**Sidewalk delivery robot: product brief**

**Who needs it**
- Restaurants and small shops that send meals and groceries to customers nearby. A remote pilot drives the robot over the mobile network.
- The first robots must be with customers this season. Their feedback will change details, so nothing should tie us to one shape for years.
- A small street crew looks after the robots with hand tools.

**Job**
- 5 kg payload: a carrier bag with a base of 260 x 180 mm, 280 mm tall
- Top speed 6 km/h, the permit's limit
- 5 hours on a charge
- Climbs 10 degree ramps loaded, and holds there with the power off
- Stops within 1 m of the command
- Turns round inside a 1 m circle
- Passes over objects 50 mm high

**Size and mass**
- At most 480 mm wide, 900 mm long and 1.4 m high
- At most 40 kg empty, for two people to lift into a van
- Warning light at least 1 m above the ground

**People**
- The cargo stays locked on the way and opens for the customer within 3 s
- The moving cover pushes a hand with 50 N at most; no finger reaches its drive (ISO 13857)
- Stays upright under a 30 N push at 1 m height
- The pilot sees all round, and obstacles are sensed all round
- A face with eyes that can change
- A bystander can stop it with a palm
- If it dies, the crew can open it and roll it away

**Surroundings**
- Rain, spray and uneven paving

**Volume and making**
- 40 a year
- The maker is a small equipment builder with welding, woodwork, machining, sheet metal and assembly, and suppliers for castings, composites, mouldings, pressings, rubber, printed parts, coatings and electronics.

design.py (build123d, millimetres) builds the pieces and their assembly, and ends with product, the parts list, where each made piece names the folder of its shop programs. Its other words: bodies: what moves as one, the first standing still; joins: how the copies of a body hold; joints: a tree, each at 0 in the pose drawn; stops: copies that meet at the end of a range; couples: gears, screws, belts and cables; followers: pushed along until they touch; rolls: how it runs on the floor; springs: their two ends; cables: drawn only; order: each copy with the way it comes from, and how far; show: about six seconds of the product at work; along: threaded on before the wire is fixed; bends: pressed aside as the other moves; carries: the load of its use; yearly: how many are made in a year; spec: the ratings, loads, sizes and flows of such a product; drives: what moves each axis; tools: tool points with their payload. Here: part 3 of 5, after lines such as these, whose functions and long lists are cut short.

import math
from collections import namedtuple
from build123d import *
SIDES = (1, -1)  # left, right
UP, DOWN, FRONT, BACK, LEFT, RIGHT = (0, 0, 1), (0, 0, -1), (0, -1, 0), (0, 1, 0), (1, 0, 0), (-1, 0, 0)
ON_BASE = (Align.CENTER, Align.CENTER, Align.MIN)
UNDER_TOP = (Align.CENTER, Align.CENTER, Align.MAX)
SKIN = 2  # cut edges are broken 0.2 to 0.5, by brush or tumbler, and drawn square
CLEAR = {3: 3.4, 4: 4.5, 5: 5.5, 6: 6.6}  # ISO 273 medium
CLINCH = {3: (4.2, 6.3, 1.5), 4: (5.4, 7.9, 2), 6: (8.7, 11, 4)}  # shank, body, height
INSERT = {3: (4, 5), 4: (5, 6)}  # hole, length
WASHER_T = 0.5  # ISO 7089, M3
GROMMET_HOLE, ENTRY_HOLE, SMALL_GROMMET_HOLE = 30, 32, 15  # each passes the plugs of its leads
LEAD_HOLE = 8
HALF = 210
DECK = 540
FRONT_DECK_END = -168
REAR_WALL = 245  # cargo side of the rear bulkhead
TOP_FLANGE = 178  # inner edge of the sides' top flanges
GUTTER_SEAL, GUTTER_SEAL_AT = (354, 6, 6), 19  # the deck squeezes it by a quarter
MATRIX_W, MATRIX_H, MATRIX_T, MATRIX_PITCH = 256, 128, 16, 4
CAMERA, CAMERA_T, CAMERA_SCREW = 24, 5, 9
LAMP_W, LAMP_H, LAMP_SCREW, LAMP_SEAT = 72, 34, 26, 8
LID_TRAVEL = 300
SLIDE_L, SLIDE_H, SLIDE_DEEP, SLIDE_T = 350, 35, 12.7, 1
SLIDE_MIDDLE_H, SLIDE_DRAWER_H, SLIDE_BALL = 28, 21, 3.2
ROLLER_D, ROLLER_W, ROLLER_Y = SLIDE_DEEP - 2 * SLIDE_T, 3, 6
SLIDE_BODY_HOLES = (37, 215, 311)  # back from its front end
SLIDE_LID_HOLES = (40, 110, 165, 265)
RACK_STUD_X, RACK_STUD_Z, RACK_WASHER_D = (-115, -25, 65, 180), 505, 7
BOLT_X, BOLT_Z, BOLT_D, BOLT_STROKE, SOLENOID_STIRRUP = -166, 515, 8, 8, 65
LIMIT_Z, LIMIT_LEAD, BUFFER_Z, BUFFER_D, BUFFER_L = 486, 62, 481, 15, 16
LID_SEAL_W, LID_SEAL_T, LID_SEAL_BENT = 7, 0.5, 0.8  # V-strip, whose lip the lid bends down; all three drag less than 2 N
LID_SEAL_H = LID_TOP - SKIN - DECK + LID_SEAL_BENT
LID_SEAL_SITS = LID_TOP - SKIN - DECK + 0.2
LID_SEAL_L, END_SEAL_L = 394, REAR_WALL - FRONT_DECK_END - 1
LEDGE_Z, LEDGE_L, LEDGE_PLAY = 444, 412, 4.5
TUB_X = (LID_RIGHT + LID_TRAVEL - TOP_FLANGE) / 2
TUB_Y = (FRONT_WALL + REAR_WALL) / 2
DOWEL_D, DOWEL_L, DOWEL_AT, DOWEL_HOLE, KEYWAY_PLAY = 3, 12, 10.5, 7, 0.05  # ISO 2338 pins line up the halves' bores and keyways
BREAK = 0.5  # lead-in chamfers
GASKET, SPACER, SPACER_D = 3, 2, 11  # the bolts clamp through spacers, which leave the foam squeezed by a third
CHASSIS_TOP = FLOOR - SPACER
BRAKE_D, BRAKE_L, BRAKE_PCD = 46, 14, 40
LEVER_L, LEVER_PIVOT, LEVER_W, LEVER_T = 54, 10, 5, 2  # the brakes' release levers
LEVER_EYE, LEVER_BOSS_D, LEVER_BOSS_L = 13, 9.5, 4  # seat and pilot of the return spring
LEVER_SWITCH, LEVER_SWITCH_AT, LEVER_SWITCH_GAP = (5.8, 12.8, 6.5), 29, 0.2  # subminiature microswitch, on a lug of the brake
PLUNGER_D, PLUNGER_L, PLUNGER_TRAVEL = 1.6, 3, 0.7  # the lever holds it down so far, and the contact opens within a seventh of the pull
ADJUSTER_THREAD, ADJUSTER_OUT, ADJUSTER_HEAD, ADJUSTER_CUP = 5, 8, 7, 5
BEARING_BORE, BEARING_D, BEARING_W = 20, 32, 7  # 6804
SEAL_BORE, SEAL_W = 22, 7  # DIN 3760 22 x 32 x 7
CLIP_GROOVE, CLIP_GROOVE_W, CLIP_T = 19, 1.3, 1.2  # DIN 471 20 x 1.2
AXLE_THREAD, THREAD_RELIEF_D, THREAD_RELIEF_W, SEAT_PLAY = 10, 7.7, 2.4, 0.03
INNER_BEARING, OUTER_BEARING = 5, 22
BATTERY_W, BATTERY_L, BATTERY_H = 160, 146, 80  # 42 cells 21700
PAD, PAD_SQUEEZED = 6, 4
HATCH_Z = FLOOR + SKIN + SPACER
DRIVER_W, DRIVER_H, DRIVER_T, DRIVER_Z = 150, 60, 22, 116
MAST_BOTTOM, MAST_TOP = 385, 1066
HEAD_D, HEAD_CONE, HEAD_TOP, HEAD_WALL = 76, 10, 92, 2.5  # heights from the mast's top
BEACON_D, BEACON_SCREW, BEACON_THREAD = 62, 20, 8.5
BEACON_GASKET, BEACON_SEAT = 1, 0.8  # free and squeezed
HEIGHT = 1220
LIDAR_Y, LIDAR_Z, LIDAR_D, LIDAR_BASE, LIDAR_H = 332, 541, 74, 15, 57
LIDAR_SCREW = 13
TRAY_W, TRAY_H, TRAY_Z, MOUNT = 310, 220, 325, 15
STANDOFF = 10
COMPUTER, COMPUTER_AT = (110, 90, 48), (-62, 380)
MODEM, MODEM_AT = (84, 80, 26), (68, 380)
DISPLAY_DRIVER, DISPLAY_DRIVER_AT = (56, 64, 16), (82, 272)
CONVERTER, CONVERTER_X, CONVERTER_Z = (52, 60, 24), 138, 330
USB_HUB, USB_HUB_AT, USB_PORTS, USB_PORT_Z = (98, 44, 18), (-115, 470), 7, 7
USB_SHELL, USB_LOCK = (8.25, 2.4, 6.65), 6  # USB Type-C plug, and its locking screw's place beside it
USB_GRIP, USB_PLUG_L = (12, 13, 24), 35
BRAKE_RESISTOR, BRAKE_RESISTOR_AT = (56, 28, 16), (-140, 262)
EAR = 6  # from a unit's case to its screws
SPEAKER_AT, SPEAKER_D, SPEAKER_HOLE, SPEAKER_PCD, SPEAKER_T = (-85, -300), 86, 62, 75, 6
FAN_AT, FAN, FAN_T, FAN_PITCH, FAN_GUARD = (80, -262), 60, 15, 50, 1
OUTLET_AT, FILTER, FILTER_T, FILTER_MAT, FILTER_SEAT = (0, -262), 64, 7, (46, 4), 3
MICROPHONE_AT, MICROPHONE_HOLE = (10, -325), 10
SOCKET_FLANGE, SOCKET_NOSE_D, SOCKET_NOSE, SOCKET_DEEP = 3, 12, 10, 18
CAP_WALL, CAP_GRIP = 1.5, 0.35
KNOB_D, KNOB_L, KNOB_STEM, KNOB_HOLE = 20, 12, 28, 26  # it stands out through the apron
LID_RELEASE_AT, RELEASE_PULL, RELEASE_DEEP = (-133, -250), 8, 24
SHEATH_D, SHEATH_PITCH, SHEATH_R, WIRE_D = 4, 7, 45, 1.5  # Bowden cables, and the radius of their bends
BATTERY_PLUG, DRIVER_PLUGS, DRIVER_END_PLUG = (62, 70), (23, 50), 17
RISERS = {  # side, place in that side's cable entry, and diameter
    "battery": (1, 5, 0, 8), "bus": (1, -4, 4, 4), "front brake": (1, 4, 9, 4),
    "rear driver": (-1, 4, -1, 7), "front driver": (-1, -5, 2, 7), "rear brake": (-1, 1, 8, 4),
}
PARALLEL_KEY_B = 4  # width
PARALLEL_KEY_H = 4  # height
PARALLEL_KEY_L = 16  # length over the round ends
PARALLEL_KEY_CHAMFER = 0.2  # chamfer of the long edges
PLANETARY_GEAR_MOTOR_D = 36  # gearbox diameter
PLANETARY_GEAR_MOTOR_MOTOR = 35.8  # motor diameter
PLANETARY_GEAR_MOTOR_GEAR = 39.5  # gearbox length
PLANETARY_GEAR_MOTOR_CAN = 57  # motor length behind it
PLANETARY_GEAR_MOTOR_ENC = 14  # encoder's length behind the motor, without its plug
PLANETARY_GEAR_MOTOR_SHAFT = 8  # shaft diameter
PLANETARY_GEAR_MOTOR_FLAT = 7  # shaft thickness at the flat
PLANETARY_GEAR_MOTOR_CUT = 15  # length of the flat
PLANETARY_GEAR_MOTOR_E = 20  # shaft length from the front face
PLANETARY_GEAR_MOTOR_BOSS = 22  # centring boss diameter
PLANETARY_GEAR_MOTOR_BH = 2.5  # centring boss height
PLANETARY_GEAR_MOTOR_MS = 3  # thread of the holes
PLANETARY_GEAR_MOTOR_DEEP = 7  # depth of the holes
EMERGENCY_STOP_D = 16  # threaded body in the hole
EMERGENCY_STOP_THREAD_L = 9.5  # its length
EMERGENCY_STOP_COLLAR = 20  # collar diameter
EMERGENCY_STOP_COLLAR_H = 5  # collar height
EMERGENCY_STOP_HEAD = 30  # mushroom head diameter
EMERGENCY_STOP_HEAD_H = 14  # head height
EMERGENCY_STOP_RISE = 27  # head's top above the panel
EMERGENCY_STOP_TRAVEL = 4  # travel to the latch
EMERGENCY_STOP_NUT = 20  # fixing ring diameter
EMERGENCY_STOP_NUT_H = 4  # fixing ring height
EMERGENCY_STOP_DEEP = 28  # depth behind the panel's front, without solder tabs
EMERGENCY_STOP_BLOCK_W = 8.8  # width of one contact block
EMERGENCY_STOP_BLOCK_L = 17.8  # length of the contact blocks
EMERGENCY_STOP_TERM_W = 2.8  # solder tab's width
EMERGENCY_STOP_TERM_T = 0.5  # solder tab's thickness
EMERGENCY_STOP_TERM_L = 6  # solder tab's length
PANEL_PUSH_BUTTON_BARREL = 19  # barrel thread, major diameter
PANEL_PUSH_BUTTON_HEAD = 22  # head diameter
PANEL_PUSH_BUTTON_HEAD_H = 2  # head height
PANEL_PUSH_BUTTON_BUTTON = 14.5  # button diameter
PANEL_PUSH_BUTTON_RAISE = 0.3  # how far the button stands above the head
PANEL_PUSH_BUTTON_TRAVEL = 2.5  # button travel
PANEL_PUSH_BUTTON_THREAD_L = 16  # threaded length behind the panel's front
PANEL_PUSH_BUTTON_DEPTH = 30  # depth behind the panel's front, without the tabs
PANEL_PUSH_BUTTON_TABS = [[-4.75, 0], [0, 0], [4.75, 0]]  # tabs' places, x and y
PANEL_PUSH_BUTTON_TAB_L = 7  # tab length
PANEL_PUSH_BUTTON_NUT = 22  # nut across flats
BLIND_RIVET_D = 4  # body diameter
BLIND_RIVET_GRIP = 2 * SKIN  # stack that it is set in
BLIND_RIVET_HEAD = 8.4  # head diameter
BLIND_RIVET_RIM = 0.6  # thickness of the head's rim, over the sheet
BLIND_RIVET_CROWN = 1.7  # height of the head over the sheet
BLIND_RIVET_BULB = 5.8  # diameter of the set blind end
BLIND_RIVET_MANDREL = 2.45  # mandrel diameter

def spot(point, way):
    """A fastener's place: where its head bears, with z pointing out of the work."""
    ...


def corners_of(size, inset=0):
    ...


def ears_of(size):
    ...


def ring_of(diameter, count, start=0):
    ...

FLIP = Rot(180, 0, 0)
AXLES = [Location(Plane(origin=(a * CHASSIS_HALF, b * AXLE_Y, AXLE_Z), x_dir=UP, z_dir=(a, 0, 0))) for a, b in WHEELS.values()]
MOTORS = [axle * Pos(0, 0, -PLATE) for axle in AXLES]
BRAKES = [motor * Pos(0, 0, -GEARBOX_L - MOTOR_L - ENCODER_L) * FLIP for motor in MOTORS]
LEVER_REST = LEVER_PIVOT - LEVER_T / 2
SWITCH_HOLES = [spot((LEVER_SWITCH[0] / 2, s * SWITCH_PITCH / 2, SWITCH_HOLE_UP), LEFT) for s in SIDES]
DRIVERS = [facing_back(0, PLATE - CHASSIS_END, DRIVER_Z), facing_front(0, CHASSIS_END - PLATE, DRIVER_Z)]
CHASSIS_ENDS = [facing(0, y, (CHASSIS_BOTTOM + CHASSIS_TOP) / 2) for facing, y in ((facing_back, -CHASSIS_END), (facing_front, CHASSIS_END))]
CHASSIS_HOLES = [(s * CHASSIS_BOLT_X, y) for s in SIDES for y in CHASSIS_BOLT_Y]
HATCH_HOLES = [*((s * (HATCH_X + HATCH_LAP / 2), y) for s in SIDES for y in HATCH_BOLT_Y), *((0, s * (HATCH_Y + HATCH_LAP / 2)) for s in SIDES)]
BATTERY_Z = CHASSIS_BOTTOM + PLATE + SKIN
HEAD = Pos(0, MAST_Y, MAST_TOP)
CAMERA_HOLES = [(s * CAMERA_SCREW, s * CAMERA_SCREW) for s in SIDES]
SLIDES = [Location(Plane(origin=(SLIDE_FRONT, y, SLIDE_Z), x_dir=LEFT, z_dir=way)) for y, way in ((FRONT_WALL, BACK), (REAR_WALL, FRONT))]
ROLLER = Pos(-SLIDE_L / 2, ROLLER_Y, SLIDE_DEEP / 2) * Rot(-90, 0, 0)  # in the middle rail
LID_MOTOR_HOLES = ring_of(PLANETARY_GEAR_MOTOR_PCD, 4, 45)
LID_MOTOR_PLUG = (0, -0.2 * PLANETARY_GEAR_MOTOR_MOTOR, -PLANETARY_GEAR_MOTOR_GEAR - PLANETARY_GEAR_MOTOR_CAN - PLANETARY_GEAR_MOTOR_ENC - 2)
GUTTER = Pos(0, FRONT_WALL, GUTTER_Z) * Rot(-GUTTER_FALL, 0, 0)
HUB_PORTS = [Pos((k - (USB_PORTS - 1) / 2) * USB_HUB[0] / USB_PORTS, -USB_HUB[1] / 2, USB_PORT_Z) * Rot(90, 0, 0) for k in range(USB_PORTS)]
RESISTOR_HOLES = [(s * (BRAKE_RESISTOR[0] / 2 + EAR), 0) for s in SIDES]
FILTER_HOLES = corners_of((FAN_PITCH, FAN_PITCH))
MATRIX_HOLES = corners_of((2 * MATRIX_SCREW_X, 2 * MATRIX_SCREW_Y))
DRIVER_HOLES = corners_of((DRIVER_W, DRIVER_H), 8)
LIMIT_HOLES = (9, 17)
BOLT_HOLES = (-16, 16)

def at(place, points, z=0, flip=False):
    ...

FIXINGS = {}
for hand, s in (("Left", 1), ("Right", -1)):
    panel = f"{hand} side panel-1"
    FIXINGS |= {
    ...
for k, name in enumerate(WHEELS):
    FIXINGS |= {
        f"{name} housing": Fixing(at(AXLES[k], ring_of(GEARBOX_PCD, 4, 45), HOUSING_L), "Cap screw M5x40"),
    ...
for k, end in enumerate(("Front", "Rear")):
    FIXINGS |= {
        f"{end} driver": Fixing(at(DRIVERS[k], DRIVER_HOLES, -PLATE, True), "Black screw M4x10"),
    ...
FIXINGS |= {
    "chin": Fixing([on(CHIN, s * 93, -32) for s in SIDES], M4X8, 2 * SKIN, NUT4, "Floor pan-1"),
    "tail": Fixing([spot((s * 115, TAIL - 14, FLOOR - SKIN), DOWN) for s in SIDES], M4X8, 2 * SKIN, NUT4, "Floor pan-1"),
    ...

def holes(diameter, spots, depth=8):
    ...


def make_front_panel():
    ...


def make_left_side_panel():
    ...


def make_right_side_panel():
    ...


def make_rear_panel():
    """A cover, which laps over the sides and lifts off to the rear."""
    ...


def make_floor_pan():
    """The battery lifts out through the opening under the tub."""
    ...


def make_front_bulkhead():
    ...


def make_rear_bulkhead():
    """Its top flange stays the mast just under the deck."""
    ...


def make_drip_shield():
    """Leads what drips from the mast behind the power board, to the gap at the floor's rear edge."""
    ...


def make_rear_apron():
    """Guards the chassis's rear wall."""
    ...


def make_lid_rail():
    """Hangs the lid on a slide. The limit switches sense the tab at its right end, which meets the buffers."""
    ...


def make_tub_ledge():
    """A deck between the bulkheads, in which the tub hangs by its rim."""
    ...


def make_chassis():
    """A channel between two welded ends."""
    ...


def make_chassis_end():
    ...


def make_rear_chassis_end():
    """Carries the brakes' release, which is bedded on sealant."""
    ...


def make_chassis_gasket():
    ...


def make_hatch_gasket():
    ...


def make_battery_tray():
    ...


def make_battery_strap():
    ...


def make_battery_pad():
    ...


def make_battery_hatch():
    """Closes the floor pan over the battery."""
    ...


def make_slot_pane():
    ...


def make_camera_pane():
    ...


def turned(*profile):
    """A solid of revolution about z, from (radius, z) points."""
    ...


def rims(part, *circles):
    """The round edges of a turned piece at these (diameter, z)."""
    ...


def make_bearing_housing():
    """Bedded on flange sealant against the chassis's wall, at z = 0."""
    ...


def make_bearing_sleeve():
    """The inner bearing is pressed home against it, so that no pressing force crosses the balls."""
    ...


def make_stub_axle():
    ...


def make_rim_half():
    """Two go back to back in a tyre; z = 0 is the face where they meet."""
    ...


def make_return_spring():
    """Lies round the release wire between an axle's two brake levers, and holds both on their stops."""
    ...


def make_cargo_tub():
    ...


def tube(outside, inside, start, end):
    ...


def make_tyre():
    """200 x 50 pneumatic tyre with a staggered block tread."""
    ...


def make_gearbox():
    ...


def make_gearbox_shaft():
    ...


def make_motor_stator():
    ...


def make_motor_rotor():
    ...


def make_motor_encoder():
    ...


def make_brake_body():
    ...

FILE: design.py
def make_brake_lever():
    """A yoke on two pins, which draws the armature off the disc when its end is pulled away from the motor."""
    r = BRAKE_D / 2 + 1.5
    with BuildPart() as lever:
        with BuildSketch(Plane.XY.offset(LEVER_PIVOT)):
            Circle(r + LEVER_T)
            Circle(r, mode=Mode.SUBTRACT)
            with Locations((-LEVER_W / 2, 0)):
                Rectangle(2 * r, 3 * r, align=(Align.MIN, Align.CENTER), mode=Mode.INTERSECT)
        extrude(amount=LEVER_W / 2, both=True)
        with BuildSketch(Plane.XY.offset(LEVER_PIVOT)):
            with Locations((r, 0)):
                Rectangle(LEVER_L - r, 8, align=(Align.MIN, Align.CENTER))
            with Locations((LEVER_L, 0)):
                Circle(LEVER_EYE / 2)
        extrude(amount=LEVER_T / 2, both=True)
        with Locations((LEVER_L, 0, LEVER_REST)):
            Cylinder(LEVER_BOSS_D / 2, LEVER_T + LEVER_BOSS_L, align=ON_BASE)
            Hole(ADJUSTER_THREAD / 2)
        with Locations(*[spot((0, s * (BRAKE_D / 2 - 3), LEVER_PIVOT), (0, s, 0)) for s in SIDES]):
            Cylinder(1.5, 5.5, align=ON_BASE)
    return lever.part


def make_brake_switch():
    """Its contact is closed only while the lever lies on its stop."""
    with BuildPart() as switch:
        Box(*LEVER_SWITCH, align=ON_BASE)
        holes(2.1, SWITCH_HOLES)
        holes(PLUNGER_D + 0.1, [(0, 0, LEVER_SWITCH[2])], PLUNGER_L)
    return switch.part


def make_switch_plunger():
    with BuildPart() as plunger:
        Cylinder(PLUNGER_D / 2, PLUNGER_L, align=UNDER_TOP)
        fillet(rims(plunger, (PLUNGER_D, 0)), 0.6)
    return plunger.part

def make_cable_adjuster():
    """A hollow screw, whose cup takes a sheath's end or a wire's nipple; z = 0 is the lever's face."""
    with BuildPart() as adjuster:
        add(tube(ADJUSTER_THREAD, 0, -LEVER_T - LEVER_BOSS_L, ADJUSTER_OUT))
        extrude(Pos(0, 0, ADJUSTER_OUT) * hexagon(7), amount=ADJUSTER_HEAD)
        with Locations((0, 0, ADJUSTER_OUT + ADJUSTER_HEAD)):
            CounterBoreHole(1, SHEATH_D / 2 + 0.2, ADJUSTER_CUP)
    return adjuster.part


def make_brake_disc():
    with BuildPart() as disc:
        Cylinder(16.5, 4, align=ON_BASE)
        Cylinder(5.25, 8, align=ON_BASE)
        Hole(3)
        Box(2, 4, 8, align=(Align.CENTER, Align.MIN, Align.MIN), mode=Mode.SUBTRACT)
    return disc.part


def make_bearing_inner_ring():
    return tube(23.8, BEARING_BORE, 0, BEARING_W)


def make_bearing_outer_ring():
    with BuildPart() as ring:
        add(tube(BEARING_D, 28.2, 0, BEARING_W))
        add(tube(28.2, 23.9, 0.3, BEARING_W - 0.3))  # balls and seals
    return ring.part


def make_lip_seal():
    """The sealing lip faces the bearings and the dust lip the wheel; grease fills the room between them."""
    r, outside, w = SEAL_BORE / 2, BEARING_D / 2, SEAL_W
    case = [(r + 1.5, w), (outside - 0.4, w), (outside, w - 0.6), (outside, 0.6), (outside - 0.4, 0), (outside - 1.2, 0), (outside - 1.3, w - 2)]
    sealing_lip = [(r + 2.2, w - 2), (r + 2.4, 0.6), (r + 1.4, 0.4), (r, 2), (r + 1.4, w - 2)]
    dust_lip = [(r, w - 0.4), (r + 0.3, w), (r + 1.2, w - 0.8)]
    return turned(*case, *sealing_lip, *dust_lip)


def make_circlip():
    inner = CLIP_GROOVE / 2
    with BuildPart() as clip:
        with BuildSketch():
            with Locations((0, 0.5)):
                Circle(inner + 2.1)
            with Locations(*[(s * 3.8, -inner - 1.2) for s in SIDES]):
                Circle(2.1)
                Circle(1, mode=Mode.SUBTRACT)
            Circle(inner, mode=Mode.SUBTRACT)
            Rectangle(3.6, 2 * inner, align=(Align.CENTER, Align.MAX), mode=Mode.SUBTRACT)
        extrude(amount=CLIP_T)
    return clip.part


def slide_rail(height, web, lip, curl, back, front):
    """A rail of the ball slide: a channel whose edges turn in over the balls."""
    low = min(web, lip)
    with BuildPart() as rail:
        with BuildSketch(Plane.YZ.offset(back)):
            with Locations((0, low)):
                Rectangle(height, abs(lip - web), align=(Align.CENTER, Align.MIN))
            with Locations((0, low + (SLIDE_T if web < lip else -SLIDE_T))):
                Rectangle(height - 2 * SLIDE_T - 2 * curl, abs(lip - web), align=(Align.CENTER, Align.MIN), mode=Mode.SUBTRACT)
            with Locations((0, (web + lip) / 2)):
                Rectangle(height - 2 * SLIDE_T, abs(lip - web) - 2 * SLIDE_T, mode=Mode.SUBTRACT)
        extrude(amount=front - back)
        fillet(rail.edges().filter_by(Axis.X).group_by(Axis.Z)[0 if web < lip else -1], SLIDE_T)
    return rail.part


def ball_rows(x, outer, inner):
    return [Location((x, s * (outer + inner - 2 * SLIDE_T) / 4, 7.6), (0, 90, 0)) for s in SIDES]


def make_slide_outer_rail():
    with BuildPart() as rail:
        add(slide_rail(SLIDE_H, 0, SLIDE_DEEP - 1.8, 1.5, -SLIDE_L, 0))
        with Locations(*ball_rows(-SLIDE_L / 2, SLIDE_H, SLIDE_MIDDLE_H)):
            Cylinder(SLIDE_BALL / 2 + 0.05, SLIDE_L + 1, mode=Mode.SUBTRACT)
        holes(CLEAR[4], [(-x, 0, 0) for x in SLIDE_BODY_HOLES])
    return rail.part


def make_slide_middle_rail():
    with BuildPart() as rail:
        add(slide_rail(SLIDE_MIDDLE_H, 3.4, SLIDE_DEEP - 1.4, 1.5, 3 - SLIDE_L, -1))
        holes(9, [(-SLIDE_BODY_HOLES[0] - LID_TRAVEL / 2, 0, 4), *[(LID_TRAVEL / 2 - x, 0, 4) for x in SLIDE_LID_HOLES[2:]]])  # let the screws through
        with Locations(*ball_rows(-0.74 * SLIDE_L, SLIDE_H, SLIDE_MIDDLE_H), *ball_rows(-0.26 * SLIDE_L, SLIDE_MIDDLE_H, SLIDE_DRAWER_H)):
            Cylinder(SLIDE_BALL / 2, 0.44 * SLIDE_L)
        with Locations(ROLLER):
            Box(ROLLER_D + 1, 4.8, ROLLER_W + 1.6)
            Cylinder(ROLLER_D / 2 + 0.2, ROLLER_W + 0.2, mode=Mode.SUBTRACT)
            Cylinder(1.5, ROLLER_W + 1.6)  # the roller's pin, between two cheeks
    return rail.part


def make_slide_roller():
    """Rolls on the outer and the inner rail, and so takes the middle rail along at half speed."""
    return tube(ROLLER_D, 3.1, -ROLLER_W / 2, ROLLER_W / 2)


def make_slide_inner_rail():
    with BuildPart() as rail:
        add(slide_rail(SLIDE_DRAWER_H, SLIDE_DEEP, 5.2, 0, 3 - SLIDE_L, 0))
        with Locations(*ball_rows(-SLIDE_L / 2, SLIDE_MIDDLE_H, SLIDE_DRAWER_H)):
            Cylinder(SLIDE_BALL / 2 + 0.05, SLIDE_L + 1, mode=Mode.SUBTRACT)
        holes(CLEAR[4], [(-x, 0, SLIDE_DEEP) for x in SLIDE_LID_HOLES])
        holes(9, [(-SLIDE_BODY_HOLES[0] - LID_TRAVEL, 0, SLIDE_DEEP)])
    return rail.part


def make_bolt_solenoid():
    with BuildPart() as case:
        with BuildSketch():
            RectangleRounded(42, 22, 3)
        extrude(amount=8)
        Box(24, 22, 40, align=ON_BASE)
        Box(19, 10, SOLENOID_STIRRUP, align=ON_BASE)  # a stirrup, on which the release cable's sheath bears
        with Locations((0, 0, 40)):
            Box(16, 10, SOLENOID_STIRRUP - 43, align=ON_BASE, mode=Mode.SUBTRACT)
        Hole(BOLT_D / 2 + 0.05, 41)
        Hole(1)
        add(tube(14.1, 0, 12, 16 + BOLT_STROKE), mode=Mode.SUBTRACT)
        holes(3, [(x, 0, 0) for x in BOLT_HOLES])
    return case.part


def make_lid_bolt():
    tip = -(2 * SKIN + SLIDE_DEEP + 3)
    with BuildPart() as bolt:
        add(tube(BOLT_D, 0, tip, 48))
        add(tube(14, 0, 12, 16))  # the armature, which stops at both ends of its stroke
        add(tube(14, 0, 48, 52))  # takes the release cable's nipple, which slides in it when the coil draws the bolt
        chamfer(rims(bolt, (BOLT_D, tip)), 1)
    return bolt.part


def make_limit_switch():
    with BuildPart() as switch:
        with Locations((-8, 0, 0)):
            Box(28, 12, 10.7, align=ON_BASE)
        with Locations(*[(-x, 0, 10.7) for x in LIMIT_HOLES]):
            CounterBoreHole(1.6, 3.1, 2.2)
    return switch.part


def make_lid_seal(length, high):
    """A V-strip along x. Its lip rises from the root at y = 0 toward +y, which is the weather's side."""
    t = LID_SEAL_T
    with BuildPart() as seal:
        with BuildSketch(Plane.YZ):
            Polygon((0, 0), (LID_SEAL_W, 0), (LID_SEAL_W, t), (3 * t, t), (LID_SEAL_W, high - t), (LID_SEAL_W, high), (2 * t, 2 * t), (0, t), align=None)
        extrude(amount=length / 2, both=True)
    return seal.part


def make_gutter_seal():
    with BuildPart() as seal:
        Box(*GUTTER_SEAL, align=ON_BASE)
    return seal.part


def make_release_body():
    """The barrel of a Bowden control. Its flange bears on the panel at z = 0, and the sheaths on its far end."""
    with BuildPart() as body:
        add(turned((0, 2), (10, 2), (10, 0), (8, 0), (8, -12), (7, -12), (7, -RELEASE_DEEP), (0, -RELEASE_DEEP)))
        chamfer(rims(body, (20, 2), (14, -RELEASE_DEEP)), BREAK)
        Hole(5.05, 4)
        add(tube(12.1, 0, -8 - RELEASE_PULL, -4), mode=Mode.SUBTRACT)
    return body.part


def release_stem(top):
    """Its collar stops at both ends of the pull."""
    return turned((0, top), (5, top), (5, -4 - RELEASE_PULL), (6, -4 - RELEASE_PULL), (6, -8 - RELEASE_PULL), (0, -8 - RELEASE_PULL))


def make_release_handle():
    """A pull knob with a lock cylinder. Only its key frees it, both in and out."""
    with BuildPart() as handle:
        add(release_stem(KNOB_STEM))
        add(tube(KNOB_D, 0, KNOB_STEM, KNOB_STEM + KNOB_L))
        fillet(rims(handle, (KNOB_D, KNOB_STEM), (KNOB_D, KNOB_STEM + KNOB_L)), 2)
        with Locations((0, 0, KNOB_STEM + KNOB_L)):
            Box(2.3, 6.8, 20, mode=Mode.SUBTRACT)  # keyway
    return handle.part


def make_release_cylinder():
    """Its key frees it, and draws it out."""
    with BuildPart() as cylinder:
        add(release_stem(2))
        Box(2.3, 6.8, 20, mode=Mode.SUBTRACT)  # keyway
    return cylinder.part


def make_rubber_mount():
    with BuildPart() as mount:
        Cylinder(MOUNT / 2, MOUNT, align=ON_BASE)
        holes(4, [(0, 0, 0), (0, 0, MOUNT)], 5)
    return mount.part


def make_grommet():
    """A snap bushing, with its flange on the panel at z = 0."""
    r = GROMMET_HOLE / 2
    with BuildPart() as bushing:
        add(turned((r - 1.5, 1.6), (r + 2, 1.6), (r + 2, 0), (r - 0.05, 0), (r - 0.05, -SKIN - 0.05), (r + 0.5, -SKIN - 0.05), (r - 0.5, -8), (r - 1.5, -8)))
        fillet(rims(bushing, (GROMMET_HOLE - 3, 1.6)), 1)
        with PolarLocations(r, 6):
            Box(6, 2, 8, align=UNDER_TOP, mode=Mode.SUBTRACT)
    return bushing.part


def make_cable_entry(hole, cables):
    """A rubber cup, with its flange on the panel at z = 0; its floor is pierced for cables (x, y, diameter), and grips them.
    A slit from each hole to the rim takes the cable in from the side, so its plugs stay on; the panel's hole presses the slits shut."""
    r = hole / 2
    with BuildPart() as entry:
        add(turned((r - 2, 1.6), (r + 2, 1.6), (r + 2, 0), (r, 0), (r, -SKIN), (r + 0.8, -SKIN), (r - 0.5, -6.5), (0, -6.5), (0, -4.5), (r - 2, -4.5)))
        for x, y, d in cables:
            holes(d, [(x, y, 0)])
            with Locations(Pos(x, y, 0) * Rot(0, 0, math.degrees(math.atan2(y, x)))):
                Box(hole, 0.1, 16, align=(Align.MIN, Align.CENTER, Align.CENTER), mode=Mode.SUBTRACT)
    return entry.part


def make_battery():
    with BuildPart() as battery:
        Box(BATTERY_W, BATTERY_L, BATTERY_H, align=ON_BASE)
        fillet(battery.edges().filter_by(Axis.Z), 6)
        with Locations((BATTERY_PLUG[0], BATTERY_L / 2, BATTERY_PLUG[1])):
            Box(18, 12, 10, mode=Mode.SUBTRACT)  # XT60 socket
        with Locations(*[(0, s * BATTERY_L / 2, BATTERY_H - 16) for s in SIDES]):
            Box(70, 12, 18, mode=Mode.SUBTRACT)  # finger grips
    return battery.part


def make_motor_driver():
    with BuildPart() as driver:
        Box(DRIVER_W, DRIVER_H, DRIVER_T, align=ON_BASE)
        fillet(driver.edges().filter_by(Axis.Z), 3)
        with Locations(*[(s * x, DRIVER_H / 2 - 7, DRIVER_T) for x in DRIVER_PLUGS for s in SIDES]):
            Box(16, 10, 4, mode=Mode.SUBTRACT)  # keyed sockets for motors, supply and bus
        with Locations(*[(s * DRIVER_W / 2, DRIVER_END_PLUG, DRIVER_T / 2) for s in SIDES]):
            Box(4, 16, 10, mode=Mode.SUBTRACT)
        holes(4, [(x, y, 0) for x, y in DRIVER_HOLES], 9)
    return driver.part


def socket_places(size, count):
    return [((k - (count - 1) / 2) * size[0] / count, 7 - size[1] / 2) for k in range(count)]


def cased_unit(size, sockets, fins):
    """A case on a base plate with four ears, with a row of keyed sockets and cooling fins on its face."""
    with BuildPart() as unit:
        with BuildSketch():
            RectangleRounded(size[0] + 4 * EAR - 2, size[1], 3)
            with Locations(*ears_of(size)):
                Circle(CLEAR[3] / 2, mode=Mode.SUBTRACT)
        extrude(amount=SKIN)
        Box(*size, align=ON_BASE)
        if sockets:
            with Locations(*[(x, y, size[2]) for x, y in socket_places(size, sockets)]):
                Box(size[0] / sockets - 4, 8, 4, mode=Mode.SUBTRACT)
        if fins:
            with Locations((0, 8, size[2])):
                with GridLocations(size[0] / (fins + 1), 0, fins, 1):
                    Box(size[0] / (fins + 1) - 2.5, size[1] - 16, size[2] / 2, mode=Mode.SUBTRACT)
    return unit.part


def make_computer():
    return cased_unit(COMPUTER, 7, 12)


def make_modem():
    return cased_unit(MODEM, 3, 0)


def make_display_driver():
    return cased_unit(DISPLAY_DRIVER, 3, 0)


def make_converter(sockets):
    return cased_unit(CONVERTER, sockets, 6)


def make_usb_hub():
    """Its sockets are in its lower edge, so that the plugs hang down the bay and water runs off them."""
    with BuildPart() as hub:
        add(cased_unit(USB_HUB, 0, 0))
        with BuildSketch(*map(Plane, HUB_PORTS)):
            SlotOverall(USB_SHELL[0] + 0.1, USB_SHELL[1] + 0.1)
        extrude(amount=-USB_SHELL[2] - 0.3, mode=Mode.SUBTRACT)
        holes(2, [port * Pos(0, USB_LOCK, 0) for port in HUB_PORTS], 5)
    return hub.part


def make_usb_plug():
    """Its grip bears on the socket's face at z = 0."""
    with BuildPart() as plug:
        with BuildSketch():
            SlotOverall(*USB_SHELL[:2])
        extrude(amount=-USB_SHELL[2])
        with BuildSketch():
            with Locations((0, USB_LOCK / 2)):
                RectangleRounded(*USB_GRIP[:2], 2)
        extrude(amount=USB_GRIP[2])
        with Locations((0, 0, USB_GRIP[2])):
            Cone(3.2, 2.4, USB_PLUG_L - USB_GRIP[2], align=ON_BASE)  # strain relief
        with Locations((0, USB_LOCK, 0)):
            Cylinder(1, 3.5, align=UNDER_TOP)
            Cylinder(2.2, USB_GRIP[2] + 8, align=ON_BASE)
    return plug.part


def make_brake_resistor():
    long, wide, high = BRAKE_RESISTOR
    with BuildPart() as resistor:
        with BuildSketch():
            RectangleRounded(long + 4 * EAR - 2, wide, 3)
            with Locations(*RESISTOR_HOLES):
                Circle(CLEAR[3] / 2, mode=Mode.SUBTRACT)
        extrude(amount=SKIN)
        Box(*BRAKE_RESISTOR, align=ON_BASE)
        with Locations((0, 0, high)):
            with GridLocations(0, wide / 5, 1, 4):
                Box(long, wide / 5 - 2.5, high / 3, mode=Mode.SUBTRACT)  # fins
    return resistor.part


def make_matrix():
    with BuildPart() as matrix:
        Box(MATRIX_W, MATRIX_H, MATRIX_T, align=ON_BASE)
        with Locations((0, 0, MATRIX_T)):
            with GridLocations(0, MATRIX_PITCH, 1, MATRIX_H // MATRIX_PITCH):
                Box(MATRIX_W - 2, 2.4, 2, mode=Mode.SUBTRACT)  # rows of LEDs between louvres
        holes(3, [(x, y, 0) for x, y in MATRIX_HOLES], 7)
    return matrix.part


def make_camera():
    with BuildPart() as camera:
        Box(CAMERA, CAMERA, CAMERA_T, align=ON_BASE)
        Cylinder(6, 18, align=ON_BASE)
        chamfer(rims(camera, (12, 18)), 1)
        holes(8, [(0, 0, 18)], 0.6)
        holes(2.4, [(x, y, 0) for x, y in CAMERA_HOLES])
    return camera.part


def make_antenna():
    with BuildPart() as antenna:
        add(tube(46, LEAD_HOLE, 0, 12))
        fillet(rims(antenna, (46, 12)), 3)
    return antenna.part


def beacon_bead():
    """The lens sits over this bead of its base."""
    return tube(BEACON_D - 4, 0, 2, 4)


def make_beacon_base():
    with BuildPart() as base:
        Cylinder(BEACON_D / 2 - 3, 7, align=ON_BASE)
        add(beacon_bead())
        Cylinder(8, 36, align=ON_BASE)  # tower of LEDs
        with Locations(*[(s * BEACON_SCREW, 0, 0) for s in SIDES]):
            Cylinder(3.5, BEACON_THREAD + 1.5, align=ON_BASE)
            Hole(1.5, BEACON_THREAD)
    return base.part


def make_beacon_lens():
    high, r = HEIGHT - MAST_TOP - HEAD_TOP - BEACON_SEAT, BEACON_D / 2
    with BuildPart() as lens:
        with BuildSketch(Plane.XZ):
            with BuildLine():
                Spline((r, 0), (r - 7, high / 2), (r - 17, high - 8), (0, high), tangents=((0, 1), (-1, 0)))
                Spline((r - 3, 7), (r - 9, high / 2), (r - 18.5, high - 9.5), (0, high - 2), tangents=((-0.1, 1), (-1, 0)))
                Polyline((r, 0), (r - 3, 0), (r - 3, 7))
                Line((0, high), (0, high - 2))
            make_face()
        revolve(axis=Axis.Z)
        add(tube(BEACON_D + 3, BEACON_D - 4, 0, 4))  # rim
        add(beacon_bead(), mode=Mode.SUBTRACT)
    return lens.part


def make_beacon_gasket():
    with BuildPart() as gasket:
        add(tube(BEACON_D + 3, 2 * BEACON_SCREW + 10, -BEACON_GASKET, 0))
    return gasket.part


def make_lamp_base():
    with BuildPart() as base:
        with BuildSketch():
            SlotOverall(LAMP_W, LAMP_H)
        extrude(amount=6)
        fillet(base.edges().group_by(Axis.Z)[-1], 2)
        with BuildSketch(Plane.XY.offset(3)):
            SlotOverall(LAMP_W - 7, LAMP_H - 7)
        extrude(amount=3, mode=Mode.SUBTRACT)
        holes(CLEAR[3], [(s * LAMP_SCREW, 0, 0) for s in SIDES])
    return base.part


def make_lamp_reflector():
    with BuildPart() as reflector:
        with Locations((0, 0, 3)):
            Box(38, 17, 6, align=ON_BASE)
        with Locations(*[(x, 0, 9) for x in (-12, 0, 12)]):
            Cone(2, 5.5, 4, align=UNDER_TOP, mode=Mode.SUBTRACT)
    return reflector.part


def make_lamp_lens():
    with BuildPart() as lens:
        with BuildSketch(Plane.XY.offset(3)):
            SlotOverall(LAMP_W - 7, LAMP_H - 7)
        extrude(amount=9)
        fillet(lens.edges().group_by(Axis.Z)[-1], 4)
        Box(38.4, 17.4, 9.2, align=ON_BASE, mode=Mode.SUBTRACT)
        with Locations(*[(s * LAMP_SCREW, 0, 12) for s in SIDES]):
            CounterBoreHole(CLEAR[3] / 2, 3.2, 12 - LAMP_SEAT)
    return lens.part


def make_lidar_base():
    with BuildPart() as base:
        Cylinder(LIDAR_D / 2, LIDAR_BASE, align=ON_BASE)
        chamfer(rims(base, (LIDAR_D, LIDAR_BASE)), 2)
        add(turned((0, 1), (10, 1), (10, 30), (14, 30), (14, 34), (0, 34)))  # spindle
        holes(3, [(x, y, 0) for x, y in corners_of((2 * LIDAR_SCREW, 2 * LIDAR_SCREW))], 7)
    return base.part


def make_lidar_head():
    with BuildPart() as head:
        add(turned((10.05, LIDAR_BASE + 0.1), (LIDAR_D / 2 - 3, LIDAR_BASE + 0.1), (LIDAR_D / 2 - 7, LIDAR_H), (0, LIDAR_H), (0, 34.1), (14.05, 34.1), (14.05, 29.9), (10.05, 29.9)))
        fillet(rims(head, (LIDAR_D - 14, LIDAR_H)), 5)
        holes(11, [spot((s * 8, LIDAR_D / 2 - 6, 40), BACK) for s in SIDES], 4)  # laser and receiver
    return head.part


def make_speaker():
    """The grille's flange lies outside the floor, at +z."""
    with BuildPart() as speaker:
        add(turned((0, SPEAKER_T), (SPEAKER_D / 2, SPEAKER_T), (SPEAKER_D / 2, 0), (SPEAKER_HOLE / 2 - 1, 0), (SPEAKER_HOLE / 2 - 1, -6), (20, -18), (20, -30), (0, -30)))
        chamfer(rims(speaker, (SPEAKER_D, SPEAKER_T)), 1.5)
        for diameter in (16, 28, 40, 52):
            add(tube(diameter + 6, diameter, SPEAKER_T - 3, SPEAKER_T), mode=Mode.SUBTRACT)
        with Locations(*[(x, y, SPEAKER_T) for x, y in ring_of(SPEAKER_PCD, 4, 45)]):
            CounterBoreHole(CLEAR[3] / 2, 3.1, 2, SPEAKER_T)
    return speaker.part


def make_microphone():
    r = MICROPHONE_HOLE / 2
    return turned((0, 0), (1.5, 0), (1.5, 1.5), (r + 1.5, 1.5), (r + 1.5, 0), (r, 0), (r, -SKIN), (r + 1, -SKIN), (r - 0.5, -7), (0, -7))


def make_fan():
    with BuildPart() as fan:
        with BuildSketch():
            RectangleRounded(FAN, FAN, 4)
            Circle(FAN / 2 - 1.5, mode=Mode.SUBTRACT)
            with GridLocations(FAN_PITCH, FAN_PITCH, 2, 2):
                Circle(2.15, mode=Mode.SUBTRACT)
        extrude(amount=FAN_T)
        with Locations((0, 0, FAN_T)):
            Cylinder(14.5, FAN_T - 2, align=UNDER_TOP)
            with PolarLocations(21, 3):
                Box(16, 3, 2, align=UNDER_TOP)
        with Locations((0, 0, 7)):
            with PolarLocations(20, 7):
                Box(14, 13, 1, rotation=(35, 0, 0))
    return fan.part


def make_fan_guard():
    with BuildPart() as guard:
        with BuildSketch():
            RectangleRounded(FAN, FAN, 4)
            for diameter in (56, 44, 32, 20):
                Circle(diameter / 2, mode=Mode.SUBTRACT)
                Circle(diameter / 2 - 4.5)
            with PolarLocations(0, 2, 45, 180):
                Rectangle(FAN, 2)
            with GridLocations(FAN_PITCH, FAN_PITCH, 2, 2):
                Circle(CLEAR[4] / 2, mode=Mode.SUBTRACT)
        extrude(amount=FAN_GUARD)
    return guard.part


def make_filter_hood():
    """Louvres that throw spray off; its back lies on the panel at z = 0."""
    with BuildPart() as hood:
        with BuildSketch():
            RectangleRounded(FILTER, FILTER, 5)
        extrude(amount=FILTER_T)
        chamfer(hood.edges().group_by(Axis.Z)[-1], 1)
        extrude(filter_outline(), amount=FILTER_MAT[1], mode=Mode.SUBTRACT)
        with Locations((0, 0, (FILTER_MAT[1] + FILTER_T) / 2)):
            with GridLocations(0, 5.5, 1, 7):
                Box(38, 2.6, 8, rotation=(-45, 0, 0), mode=Mode.SUBTRACT)
        with Locations(*[(x, y, FILTER_T) for x, y in FILTER_HOLES]):
            CounterBoreHole(CLEAR[4] / 2, 4.1, FILTER_T - FILTER_SEAT)
    return hood.part


def filter_outline():
    with BuildSketch() as outline:
        RectangleRounded(FILTER_MAT[0], FILTER_MAT[0], 8)
    return outline.sketch


def make_filter_mat():
    with BuildPart() as mat:
        extrude(filter_outline(), amount=FILTER_MAT[1])
    return mat.part


def make_charging_socket():
    """Its flange bears on the panel at z = 0, with its thread behind."""
    r = SOCKET_NOSE_D / 2
    with BuildPart() as socket:
        add(turned((0, SOCKET_NOSE), (r, SOCKET_NOSE), (r, SOCKET_FLANGE), (9.5, SOCKET_FLANGE), (9.5, 0), (8, 0), (8, -12), (6, -12), (6, -SOCKET_DEEP), (0, -SOCKET_DEEP)))
        chamfer(rims(socket, (SOCKET_NOSE_D, SOCKET_NOSE), (19, SOCKET_FLANGE)), BREAK)
        holes(2, [(x, y, SOCKET_NOSE) for x, y in ring_of(6, 3)])
    return socket.part


def make_socket_cap():
    """A rubber cap on the socket's nose. A strap ties it to a ring at the nose's root."""
    outside, top, strap = SOCKET_NOSE_D + 2 * CAP_WALL, SOCKET_NOSE + CAP_WALL, 1
    with BuildPart() as cap:
        with BuildSketch(Plane.XZ):
            with Locations((outside / 2, (SOCKET_FLANGE + top) / 2)):
                SlotOverall(3 * outside, top - SOCKET_FLANGE)
                SlotOverall(3 * outside - 2 * strap, top - SOCKET_FLANGE - 2 * strap, mode=Mode.SUBTRACT)
            Rectangle(2 * outside, 2 * top, align=(Align.MAX, Align.CENTER), mode=Mode.SUBTRACT)
        extrude(amount=2, both=True)
        add(tube(outside, 0, SOCKET_FLANGE, SOCKET_FLANGE + strap))
        add(tube(outside, 0, SOCKET_FLANGE + 2 * strap, top))
        Cylinder(SOCKET_NOSE_D / 2 - CAP_GRIP, SOCKET_NOSE, align=ON_BASE, mode=Mode.SUBTRACT)
    return cap.part


# ======== Standard fasteners: origin under the head, shank toward -z


def hexagon(across_flats):
    with BuildSketch() as outline:
        RegularPolygon(across_flats / 2, 6, major_radius=False)
    return outline.sketch


def make_button_screw(d, length):
    """ISO 7380"""
    head, high, key = {3: (5.7, 1.65, 2), 4: (7.6, 2.2, 2.5), 5: (9.5, 2.75, 3), 6: (10.5, 3.3, 4)}[d]
    with BuildPart() as screw:
        with BuildSketch(Plane.XZ):
            with BuildLine():
                Polyline((0.6 * key + 0.1, high), (0, high), (0, -length), (0.39 * d, -length), (d / 2, 0.12 * d - length), (d / 2, 0), (head / 2, 0), (head / 2, 0.15 * high))
                RadiusArc((0.6 * key + 0.1, high), (head / 2, 0.15 * high), 0.6 * head)
            make_face()
        revolve(axis=Axis.Z)
        extrude(Pos(0, 0, high) * hexagon(key), amount=-0.6 * high, mode=Mode.SUBTRACT)
    return screw.part


def make_cap_screw(d, length):
    """ISO 4762"""
    head, key = {2: (3.8, 1.5), 4: (7, 3), 5: (8.5, 4)}[d]
    with BuildPart() as screw:
        add(turned((0, -length), (0.39 * d, -length), (d / 2, 0.12 * d - length), (d / 2, 0), (head / 2, 0), (head / 2, 0.9 * d), (head / 2 - 0.1 * d, d), (0, d)))
        extrude(Pos(0, 0, d) * hexagon(key), amount=-0.55 * d, mode=Mode.SUBTRACT)
    return screw.part


def make_tapping_screw(length):
    with BuildPart() as screw:
        add(turned((0, -length), (0.2, -length), (1.1, 1.8 - length), (1.1, 0), (2.1, 0), (2.1, 1), (1.4, 1.8), (0, 1.8)))
        with Locations((0, 0, 1.8)):
            with PolarLocations(0, 2, angular_range=180):
                Box(2.2, 0.5, 1, align=UNDER_TOP, mode=Mode.SUBTRACT)
    return screw.part


def make_set_screw():
    with BuildPart() as screw:
        add(turned((0, -6), (1.5, -6), (2, -5.5), (2, 0), (0, 0)))
        extrude(hexagon(2), amount=-1.6, mode=Mode.SUBTRACT)
    return screw.part


def make_dowel():
    with BuildPart() as dowel:
        Cylinder(DOWEL_D / 2, DOWEL_L, align=ON_BASE)
        chamfer(dowel.edges().filter_by(GeomType.CIRCLE), 0.3)
    return dowel.part


def make_flush_stud(d, length):
    """z = 0 is the face of the sheet in which its head lies."""
    return turned((0, 0), (d / 2, 0), (d / 2, length - 0.12 * d), (0.39 * d, length), (0, length))


def make_nut(d, across_flats, high, collar=0):
    with BuildPart() as nut:
        extrude(hexagon(across_flats), amount=high)
        if collar:
            add(turned((0, high), (0.47 * across_flats, high), (0.47 * across_flats, high + collar / 2), (0.4 * across_flats, high + collar), (0, high + collar)))
        Hole(d / 2)
    return nut.part


def make_clinch_nut(d):
    shank, body, high = CLINCH[d]
    return turned((d / 2, -0.9), (shank / 2, -0.9), (shank / 2, 0), (body / 2, 0), (body / 2, high), (d / 2, high))


# ======== Units from their data sheets


def make_parallel_key():
    with BuildPart() as key:
        with BuildSketch():
            SlotOverall(PARALLEL_KEY_L, PARALLEL_KEY_B)
        extrude(amount=PARALLEL_KEY_H)
        chamfer(key.faces().sort_by(Axis.Z)[0].edges() + key.faces().sort_by(Axis.Z)[-1].edges(), PARALLEL_KEY_CHAMFER)
    return key.part


def make_planetary_gear_motor_gearbox():
    with BuildPart() as box:
        Cylinder(PLANETARY_GEAR_MOTOR_D / 2, PLANETARY_GEAR_MOTOR_GEAR, align=UNDER_TOP)
        chamfer(box.edges().filter_by(GeomType.CIRCLE), 0.4)
        with BuildSketch(Plane.XY.offset(-PLANETARY_GEAR_MOTOR_DEEP - 1), Plane.XY.offset(2 - PLANETARY_GEAR_MOTOR_GEAR)):
            Circle(PLANETARY_GEAR_MOTOR_D / 2)
            Circle(PLANETARY_GEAR_MOTOR_D / 2 - 0.4, mode=Mode.SUBTRACT)
        extrude(amount=0.5, mode=Mode.SUBTRACT)  # joints of front cover, ring gear and motor flange
        Cylinder(PLANETARY_GEAR_MOTOR_BOSS / 2, PLANETARY_GEAR_MOTOR_BH, align=ON_BASE)
        with Locations(*LID_MOTOR_HOLES):
            Hole(PLANETARY_GEAR_MOTOR_MS / 2, PLANETARY_GEAR_MOTOR_DEEP)
        Hole(PLANETARY_GEAR_MOTOR_SHAFT / 2 + 0.1, PLANETARY_GEAR_MOTOR_DEEP)
    return box.part


def make_planetary_gear_motor_motor():
    end = -PLANETARY_GEAR_MOTOR_GEAR - PLANETARY_GEAR_MOTOR_CAN
    with BuildPart() as motor:
        with Locations((0, 0, end)):
            Cylinder(PLANETARY_GEAR_MOTOR_MOTOR / 2, PLANETARY_GEAR_MOTOR_CAN, align=ON_BASE)
            fillet(motor.edges().group_by(Axis.Z)[0], 1)
            Cylinder(PLANETARY_GEAR_MOTOR_MOTOR * 0.45, PLANETARY_GEAR_MOTOR_ENC, align=UNDER_TOP)  # encoder under its cap
        with Locations((0, 0, end + PLANETARY_GEAR_MOTOR_CAN * 0.45)):
            Cylinder(PLANETARY_GEAR_MOTOR_MOTOR / 2 + 0.08, PLANETARY_GEAR_MOTOR_CAN * 0.6)  # flux ring rolled round the can
        with Locations(LID_MOTOR_PLUG):
            Box(15, 5, 5)  # six-way plug
        with Locations(Pos(LID_MOTOR_PLUG) * Pos(0, 0, -1)):
            Box(13, 3.6, 4, mode=Mode.SUBTRACT)
    return motor.part


def make_planetary_gear_motor_shaft():
    with BuildPart() as shaft:
        with Locations((0, 0, (PLANETARY_GEAR_MOTOR_E - PLANETARY_GEAR_MOTOR_DEEP) / 2)):
            Cylinder(PLANETARY_GEAR_MOTOR_SHAFT / 2, PLANETARY_GEAR_MOTOR_E + PLANETARY_GEAR_MOTOR_DEEP)
        chamfer(shaft.edges().group_by(Axis.Z)[-1], 0.4)
        with Locations((PLANETARY_GEAR_MOTOR_FLAT, 0, PLANETARY_GEAR_MOTOR_E - PLANETARY_GEAR_MOTOR_CUT / 2)):
            Box(PLANETARY_GEAR_MOTOR_SHAFT, PLANETARY_GEAR_MOTOR_SHAFT, PLANETARY_GEAR_MOTOR_CUT, mode=Mode.SUBTRACT)  # the flat
    return shaft.part


def make_emergency_stop_body():
    with BuildPart() as body:
        Cylinder(EMERGENCY_STOP_COLLAR / 2, EMERGENCY_STOP_COLLAR_H, align=ON_BASE)
        fillet(body.edges().group_by(Axis.Z)[-1], 1.2)
        Cylinder(EMERGENCY_STOP_D / 2, EMERGENCY_STOP_THREAD_L, align=UNDER_TOP)
        with Locations((0, 0, EMERGENCY_STOP_COLLAR_H)):
            Hole(0.41 * EMERGENCY_STOP_D + 0.15, EMERGENCY_STOP_TRAVEL + 1)  # the head's stem slides here
    return body.part


def make_emergency_stop_head():
    with BuildPart() as head:
        with Locations((0, 0, EMERGENCY_STOP_RISE)):
            Cylinder(EMERGENCY_STOP_HEAD / 2, EMERGENCY_STOP_HEAD_H, align=UNDER_TOP)
        fillet(head.edges().group_by(Axis.Z)[-1], 0.5 * EMERGENCY_STOP_HEAD_H)
        fillet(head.edges().group_by(Axis.Z)[0], 1.5)
        with Locations((0, 0, EMERGENCY_STOP_COLLAR_H - 0.8)):
            Cylinder(0.41 * EMERGENCY_STOP_D, EMERGENCY_STOP_RISE - EMERGENCY_STOP_COLLAR_H - 2, align=ON_BASE)
    return head.part


def make_emergency_stop_nut():
    with BuildPart() as nut:
        with Locations((0, 0, -SKIN - EMERGENCY_STOP_NUT_H / 2)):
            Cylinder(EMERGENCY_STOP_NUT / 2, EMERGENCY_STOP_NUT_H)
            with PolarLocations(EMERGENCY_STOP_NUT / 2, 12):
                Cylinder(0.05 * EMERGENCY_STOP_NUT, EMERGENCY_STOP_NUT_H, mode=Mode.SUBTRACT)
            Cylinder(EMERGENCY_STOP_D / 2, EMERGENCY_STOP_NUT_H, mode=Mode.SUBTRACT)
    return nut.part


def make_emergency_stop_contacts():
    top = -EMERGENCY_STOP_THREAD_L
    with BuildPart() as contacts:
        with Locations((0, 0, top)):
            Box(EMERGENCY_STOP_COLLAR, EMERGENCY_STOP_COLLAR, 6, align=UNDER_TOP)  # coupling on the body's end
        fillet(contacts.edges().filter_by(Axis.Z), 2)
        with Locations((0, 0, -EMERGENCY_STOP_DEEP)):
            with GridLocations(EMERGENCY_STOP_BLOCK_W, 0, 2, 1):
                Box(EMERGENCY_STOP_BLOCK_W - 0.3, EMERGENCY_STOP_BLOCK_L, EMERGENCY_STOP_DEEP + top - 6, align=ON_BASE)
            with GridLocations(EMERGENCY_STOP_BLOCK_W, EMERGENCY_STOP_BLOCK_L - 1.6 * EMERGENCY_STOP_TERM_W, 2, 2):
                Box(EMERGENCY_STOP_TERM_W, EMERGENCY_STOP_TERM_T, EMERGENCY_STOP_TERM_L, align=UNDER_TOP)
    return contacts.part

def make_panel_push_button_body():
    with BuildPart() as body:
        with Locations((0, 0, PANEL_PUSH_BUTTON_HEAD_H / 2)):
            Cylinder(PANEL_PUSH_BUTTON_HEAD / 2, PANEL_PUSH_BUTTON_HEAD_H)
        chamfer(body.edges().sort_by(Axis.Z)[-1], 0.8)
        with Locations((0, 0, -PANEL_PUSH_BUTTON_THREAD_L / 2)):
            Cylinder(PANEL_PUSH_BUTTON_BARREL / 2, PANEL_PUSH_BUTTON_THREAD_L)
        with Locations((0, 0, -PANEL_PUSH_BUTTON_DEPTH / 2)):
            Cylinder(PANEL_PUSH_BUTTON_BARREL / 2 - 1, PANEL_PUSH_BUTTON_DEPTH)  # plastic switch block
        with Locations(*[(x, y, -PANEL_PUSH_BUTTON_DEPTH - PANEL_PUSH_BUTTON_TAB_L / 2) for x, y in PANEL_PUSH_BUTTON_TABS]):
            Box(0.5, 2.8, PANEL_PUSH_BUTTON_TAB_L)
        with Locations(*[Location((x, y, -PANEL_PUSH_BUTTON_DEPTH - PANEL_PUSH_BUTTON_TAB_L + 2), (0, 90, 0)) for x, y in PANEL_PUSH_BUTTON_TABS]):
            Cylinder(0.6, 1, mode=Mode.SUBTRACT)
        with Locations((0, 0, PANEL_PUSH_BUTTON_HEAD_H - 2.6 - PANEL_PUSH_BUTTON_TRAVEL)):
            Cylinder(PANEL_PUSH_BUTTON_BUTTON / 2 + 0.1, 9, align=ON_BASE, mode=Mode.SUBTRACT)
    return body.part


def make_panel_push_button_button():
    with BuildPart() as button:
        with Locations((0, 0, PANEL_PUSH_BUTTON_HEAD_H - 2.5)):
            Cylinder(PANEL_PUSH_BUTTON_BUTTON / 2, 2.5 + PANEL_PUSH_BUTTON_RAISE, align=ON_BASE)
        fillet(button.edges().sort_by(Axis.Z)[-1], 0.25)
    return button.part


def make_panel_push_button_nut():
    with BuildPart() as nut:
        with BuildSketch(Plane.XY.offset(-SKIN)):
            RegularPolygon(PANEL_PUSH_BUTTON_NUT / 2, 6, major_radius=False)
            Circle(PANEL_PUSH_BUTTON_BARREL / 2 + 0.04, mode=Mode.SUBTRACT)
        extrude(amount=-3)
    return nut.part


def make_blind_rivet_body():
    bore, back = BLIND_RIVET_MANDREL / 2, -BLIND_RIVET_GRIP
    with BuildPart() as body:
        with BuildSketch(Plane.XZ):
            with BuildLine():
                Polyline((BLIND_RIVET_HEAD / 2, BLIND_RIVET_RIM), (BLIND_RIVET_HEAD / 2, 0), (BLIND_RIVET_D / 2, 0), (BLIND_RIVET_D / 2, back))
                Spline((BLIND_RIVET_D / 2, back), (BLIND_RIVET_BULB / 2, back - 0.4 * BLIND_RIVET_D), (0.54 * BLIND_RIVET_D, back - BLIND_RIVET_D), tangents=((1, 0), (-0.2, -1)))  # swollen by the mandrel
                Polyline((0.54 * BLIND_RIVET_D, back - BLIND_RIVET_D), (bore, back - BLIND_RIVET_D), (bore, BLIND_RIVET_CROWN))
                ThreePointArc((bore, BLIND_RIVET_CROWN), (0.32 * BLIND_RIVET_HEAD, BLIND_RIVET_RIM + 0.72 * (BLIND_RIVET_CROWN - BLIND_RIVET_RIM)), (BLIND_RIVET_HEAD / 2, BLIND_RIVET_RIM))
            make_face()
        revolve(axis=Axis.Z)
    return body.part


def make_blind_rivet_mandrel():
    top, tail = 0.3 * BLIND_RIVET_CROWN, -BLIND_RIVET_GRIP - BLIND_RIVET_D
    with BuildPart() as mandrel:
        with Locations((0, 0, (top + tail) / 2)):
            Cylinder(BLIND_RIVET_MANDREL / 2, top - tail)  # broken off inside the head
        with Locations((0, 0, tail - 0.2 * BLIND_RIVET_D)):
            Cylinder(0.46 * BLIND_RIVET_D, 0.4 * BLIND_RIVET_D)
        fillet(mandrel.edges().group_by(Axis.Z)[0], 0.25 * BLIND_RIVET_D)
    return mandrel.part

# ======== Assembly


def heads(piece):
    """Where the copies of a screw, stud or rivet stand."""
    return [place for f in FIXINGS.values() if f.screw == piece for place in f.places]


def backs(piece):
    """Where the copies of a nut, insert or standoff stand."""
    return [place * Pos(0, 0, -f.grip) * (Pos() if piece.startswith(("Insert", "Standoff")) else FLIP) for f in FIXINGS.values() if f.nut == piece for place in f.places]


BEARINGS = [axle * Pos(0, 0, z) for axle in AXLES for z in (INNER_BEARING, OUTER_BEARING)]
ROLLERS = [Pos(LID_TRAVEL / 2, 0, 0) * place * ROLLER for place in SLIDES]
LID_SEAL_X = HALF - SKIN - LID_SEAL_L / 2
BEACON = HEAD * Pos(0, 0, HEAD_TOP + BEACON_SEAT)
behind = lambda place, thickness=SKIN: place * Pos(0, 0, -thickness) * FLIP

if __name__ == "__main__":
    housing, stub_axle, rim_half, tyre, key = make_bearing_housing(), make_stub_axle(), make_rim_half(), make_tyre(), make_parallel_key()
    gearbox, gearbox_shaft, stator, rotor, encoder = make_gearbox(), make_gearbox_shaft(), make_motor_stator(), make_motor_rotor(), make_motor_encoder()
    brake_body, brake_disc, brake_lever, driver = make_brake_body(), make_brake_disc(), make_brake_lever(), make_motor_driver()
    brake_switch, switch_plunger, m2x10 = make_brake_switch(), make_switch_plunger(), make_cap_screw(2, 10)
    adjuster, adjuster_nut, return_spring = make_cable_adjuster(), make_nut(ADJUSTER_THREAD, 8, 2.5), make_return_spring()
    sleeve, dowel, release_body, panel_nut = make_bearing_sleeve(), make_dowel(), make_release_body(), make_nut(16, 19, 3)
    inner_ring, outer_ring, lip_seal, circlip = make_bearing_inner_ring(), make_bearing_outer_ring(), make_lip_seal(), make_circlip()
    outer_rail, middle_rail, inner_rail, roller, lid_rail = make_slide_outer_rail(), make_slide_middle_rail(), make_slide_inner_rail(), make_slide_roller(), make_lid_rail()
    limit_switch, buffer, mount, lid_seal = make_limit_switch(), tube(BUFFER_D, 4.2, 0, BUFFER_L), make_rubber_mount(), make_lid_seal(LID_SEAL_L, LID_SEAL_SITS)
    usb_plug, spacer, camera_pane, slot_pane = make_usb_plug(), tube(SPACER_D, 6.4, 0, SPACER), make_camera_pane(), make_slot_pane()
    grommet, small_grommet = make_grommet(), make_cable_entry(SMALL_GROMMET_HOLE, [(0, 0, 3)])
    entry = {s: make_cable_entry(ENTRY_HOLE, [(x, -y, d) for side, x, y, d in RISERS.values() if side == s]) for s in SIDES}
    lamp_base, lamp_reflector, lamp_lens, camera = make_lamp_base(), make_lamp_reflector(), make_lamp_lens(), make_camera()
    hood, mat, small_washer = make_filter_hood(), make_filter_mat(), tube(RACK_WASHER_D, 3.2, 0, WASHER_T)
    m3 = {length: make_button_screw(3, length) for length in (8, 10, 12, 20)}
    m4 = {length: make_button_screw(4, length) for length in (6, 8, 10, 20, 30)}
    m5x12, m6x12, m4x45, m5x40 = make_button_screw(5, 12), make_button_screw(6, 12), make_cap_screw(4, 45), make_cap_screw(5, 40)
    short_tapping, long_tapping, stud_m3, stud_m4, long_stud_m4 = make_tapping_screw(6.5), make_tapping_screw(9.5), make_flush_stud(3, 15), make_flush_stud(4, 10), make_flush_stud(4, 15)
    locknut_m3, locknut_m4, locknut_m10, washer = make_nut(3, 5.5, 2.4, 1.6), make_nut(4, 7, 3.2, 1.8), make_nut(AXLE_THREAD, 16, 8.4, 3), tube(20, 10.5, 0, 2)
    clinch = {d: make_clinch_nut(d) for d in CLINCH}
    insert = {d: tube(hole, d, -length, 0) for d, (hole, length) in INSERT.items()}
    standoff, rivet, mandrel = tube(CLINCH[3][0], 3, 0, STANDOFF), make_blind_rivet_body(), make_blind_rivet_mandrel()
    assembly = Compound(children=[
        Pos() * make_floor_pan(),  # Floor pan-1
        Pos() * make_front_panel(),  # Front panel-1
        Pos() * make_left_side_panel(),  # Left side panel-1
        Pos() * make_right_side_panel(),  # Right side panel-1
        Pos() * make_rear_panel(),  # Rear panel-1
        Pos() * make_front_bulkhead(),  # Front bulkhead-1
        Pos() * make_rear_bulkhead(),  # Rear bulkhead-1
        Pos() * make_rear_apron(),  # Rear apron-1
        Pos() * make_tub_ledge(),  # Tub ledge-1
        Pos(TUB_X, TUB_Y, LEDGE_Z) * make_cargo_tub(),  # Cargo tub-1
        Pos(LID_SEAL_X, FRONT_DECK_END - 5, DECK) * Rot(0, 0, 180) * lid_seal,  # Front lid seal-1
        Pos(LID_SEAL_X, REAR_WALL + 0.3, DECK) * lid_seal,  # Rear lid seal-1
        Pos(-TOP_FLANGE - 0.5, (FRONT_DECK_END + REAR_WALL) / 2, DECK - SKIN) * Rot(0, 0, 90) * make_lid_seal(END_SEAL_L, LID_SEAL_H + SKIN),  # End lid seal-1
        GUTTER * Pos(0, -GUTTER_SEAL_AT, 0) * make_gutter_seal(),  # Gutter seal-1
        Pos() * make_drip_shield(),  # Drip shield-1
        Pos() * make_chassis(),  # Chassis-1
        CHASSIS_ENDS[0] * make_chassis_end(),  # Chassis end-1
        CHASSIS_ENDS[1] * make_rear_chassis_end(),  # Rear chassis end-1
        Pos(0, 0, CHASSIS_TOP) * make_chassis_gasket(),  # Chassis gasket-1
        Pos(0, 0, HATCH_Z - GASKET) * make_hatch_gasket(),  # Hatch gasket-1
        *[place * spacer for place in at(Pos(), CHASSIS_HOLES, CHASSIS_TOP) + at(Pos(), HATCH_HOLES, HATCH_Z - SPACER)],  # Spacer
        Pos(0, 0, BATTERY_Z - SKIN) * make_battery_tray(),  # Battery tray-1
        Pos(0, 0, BATTERY_Z) * make_battery(),  # Battery-1
        Pos(0, 0, BATTERY_Z + BATTERY_H + PAD_SQUEEZED - PAD) * make_battery_pad(),  # Battery pad-1
        Pos(0, 0, BATTERY_Z) * make_battery_strap(),  # Battery strap-1
        Pos(0, 0, HATCH_Z) * make_battery_hatch(),  # Battery hatch-1
        *[place * driver for place in DRIVERS],  # Motor driver
        *[place * gearbox for place in MOTORS],  # Gearbox
        *[place * gearbox_shaft for place in MOTORS],  # Gearbox shaft
        *[place * stator for place in MOTORS],  # Motor stator
        *[place * rotor for place in MOTORS],  # Motor rotor
        *[place * encoder for place in MOTORS],  # Motor encoder
        *[place * brake_body for place in BRAKES],  # Brake body
        *[place * brake_disc for place in BRAKES],  # Brake disc
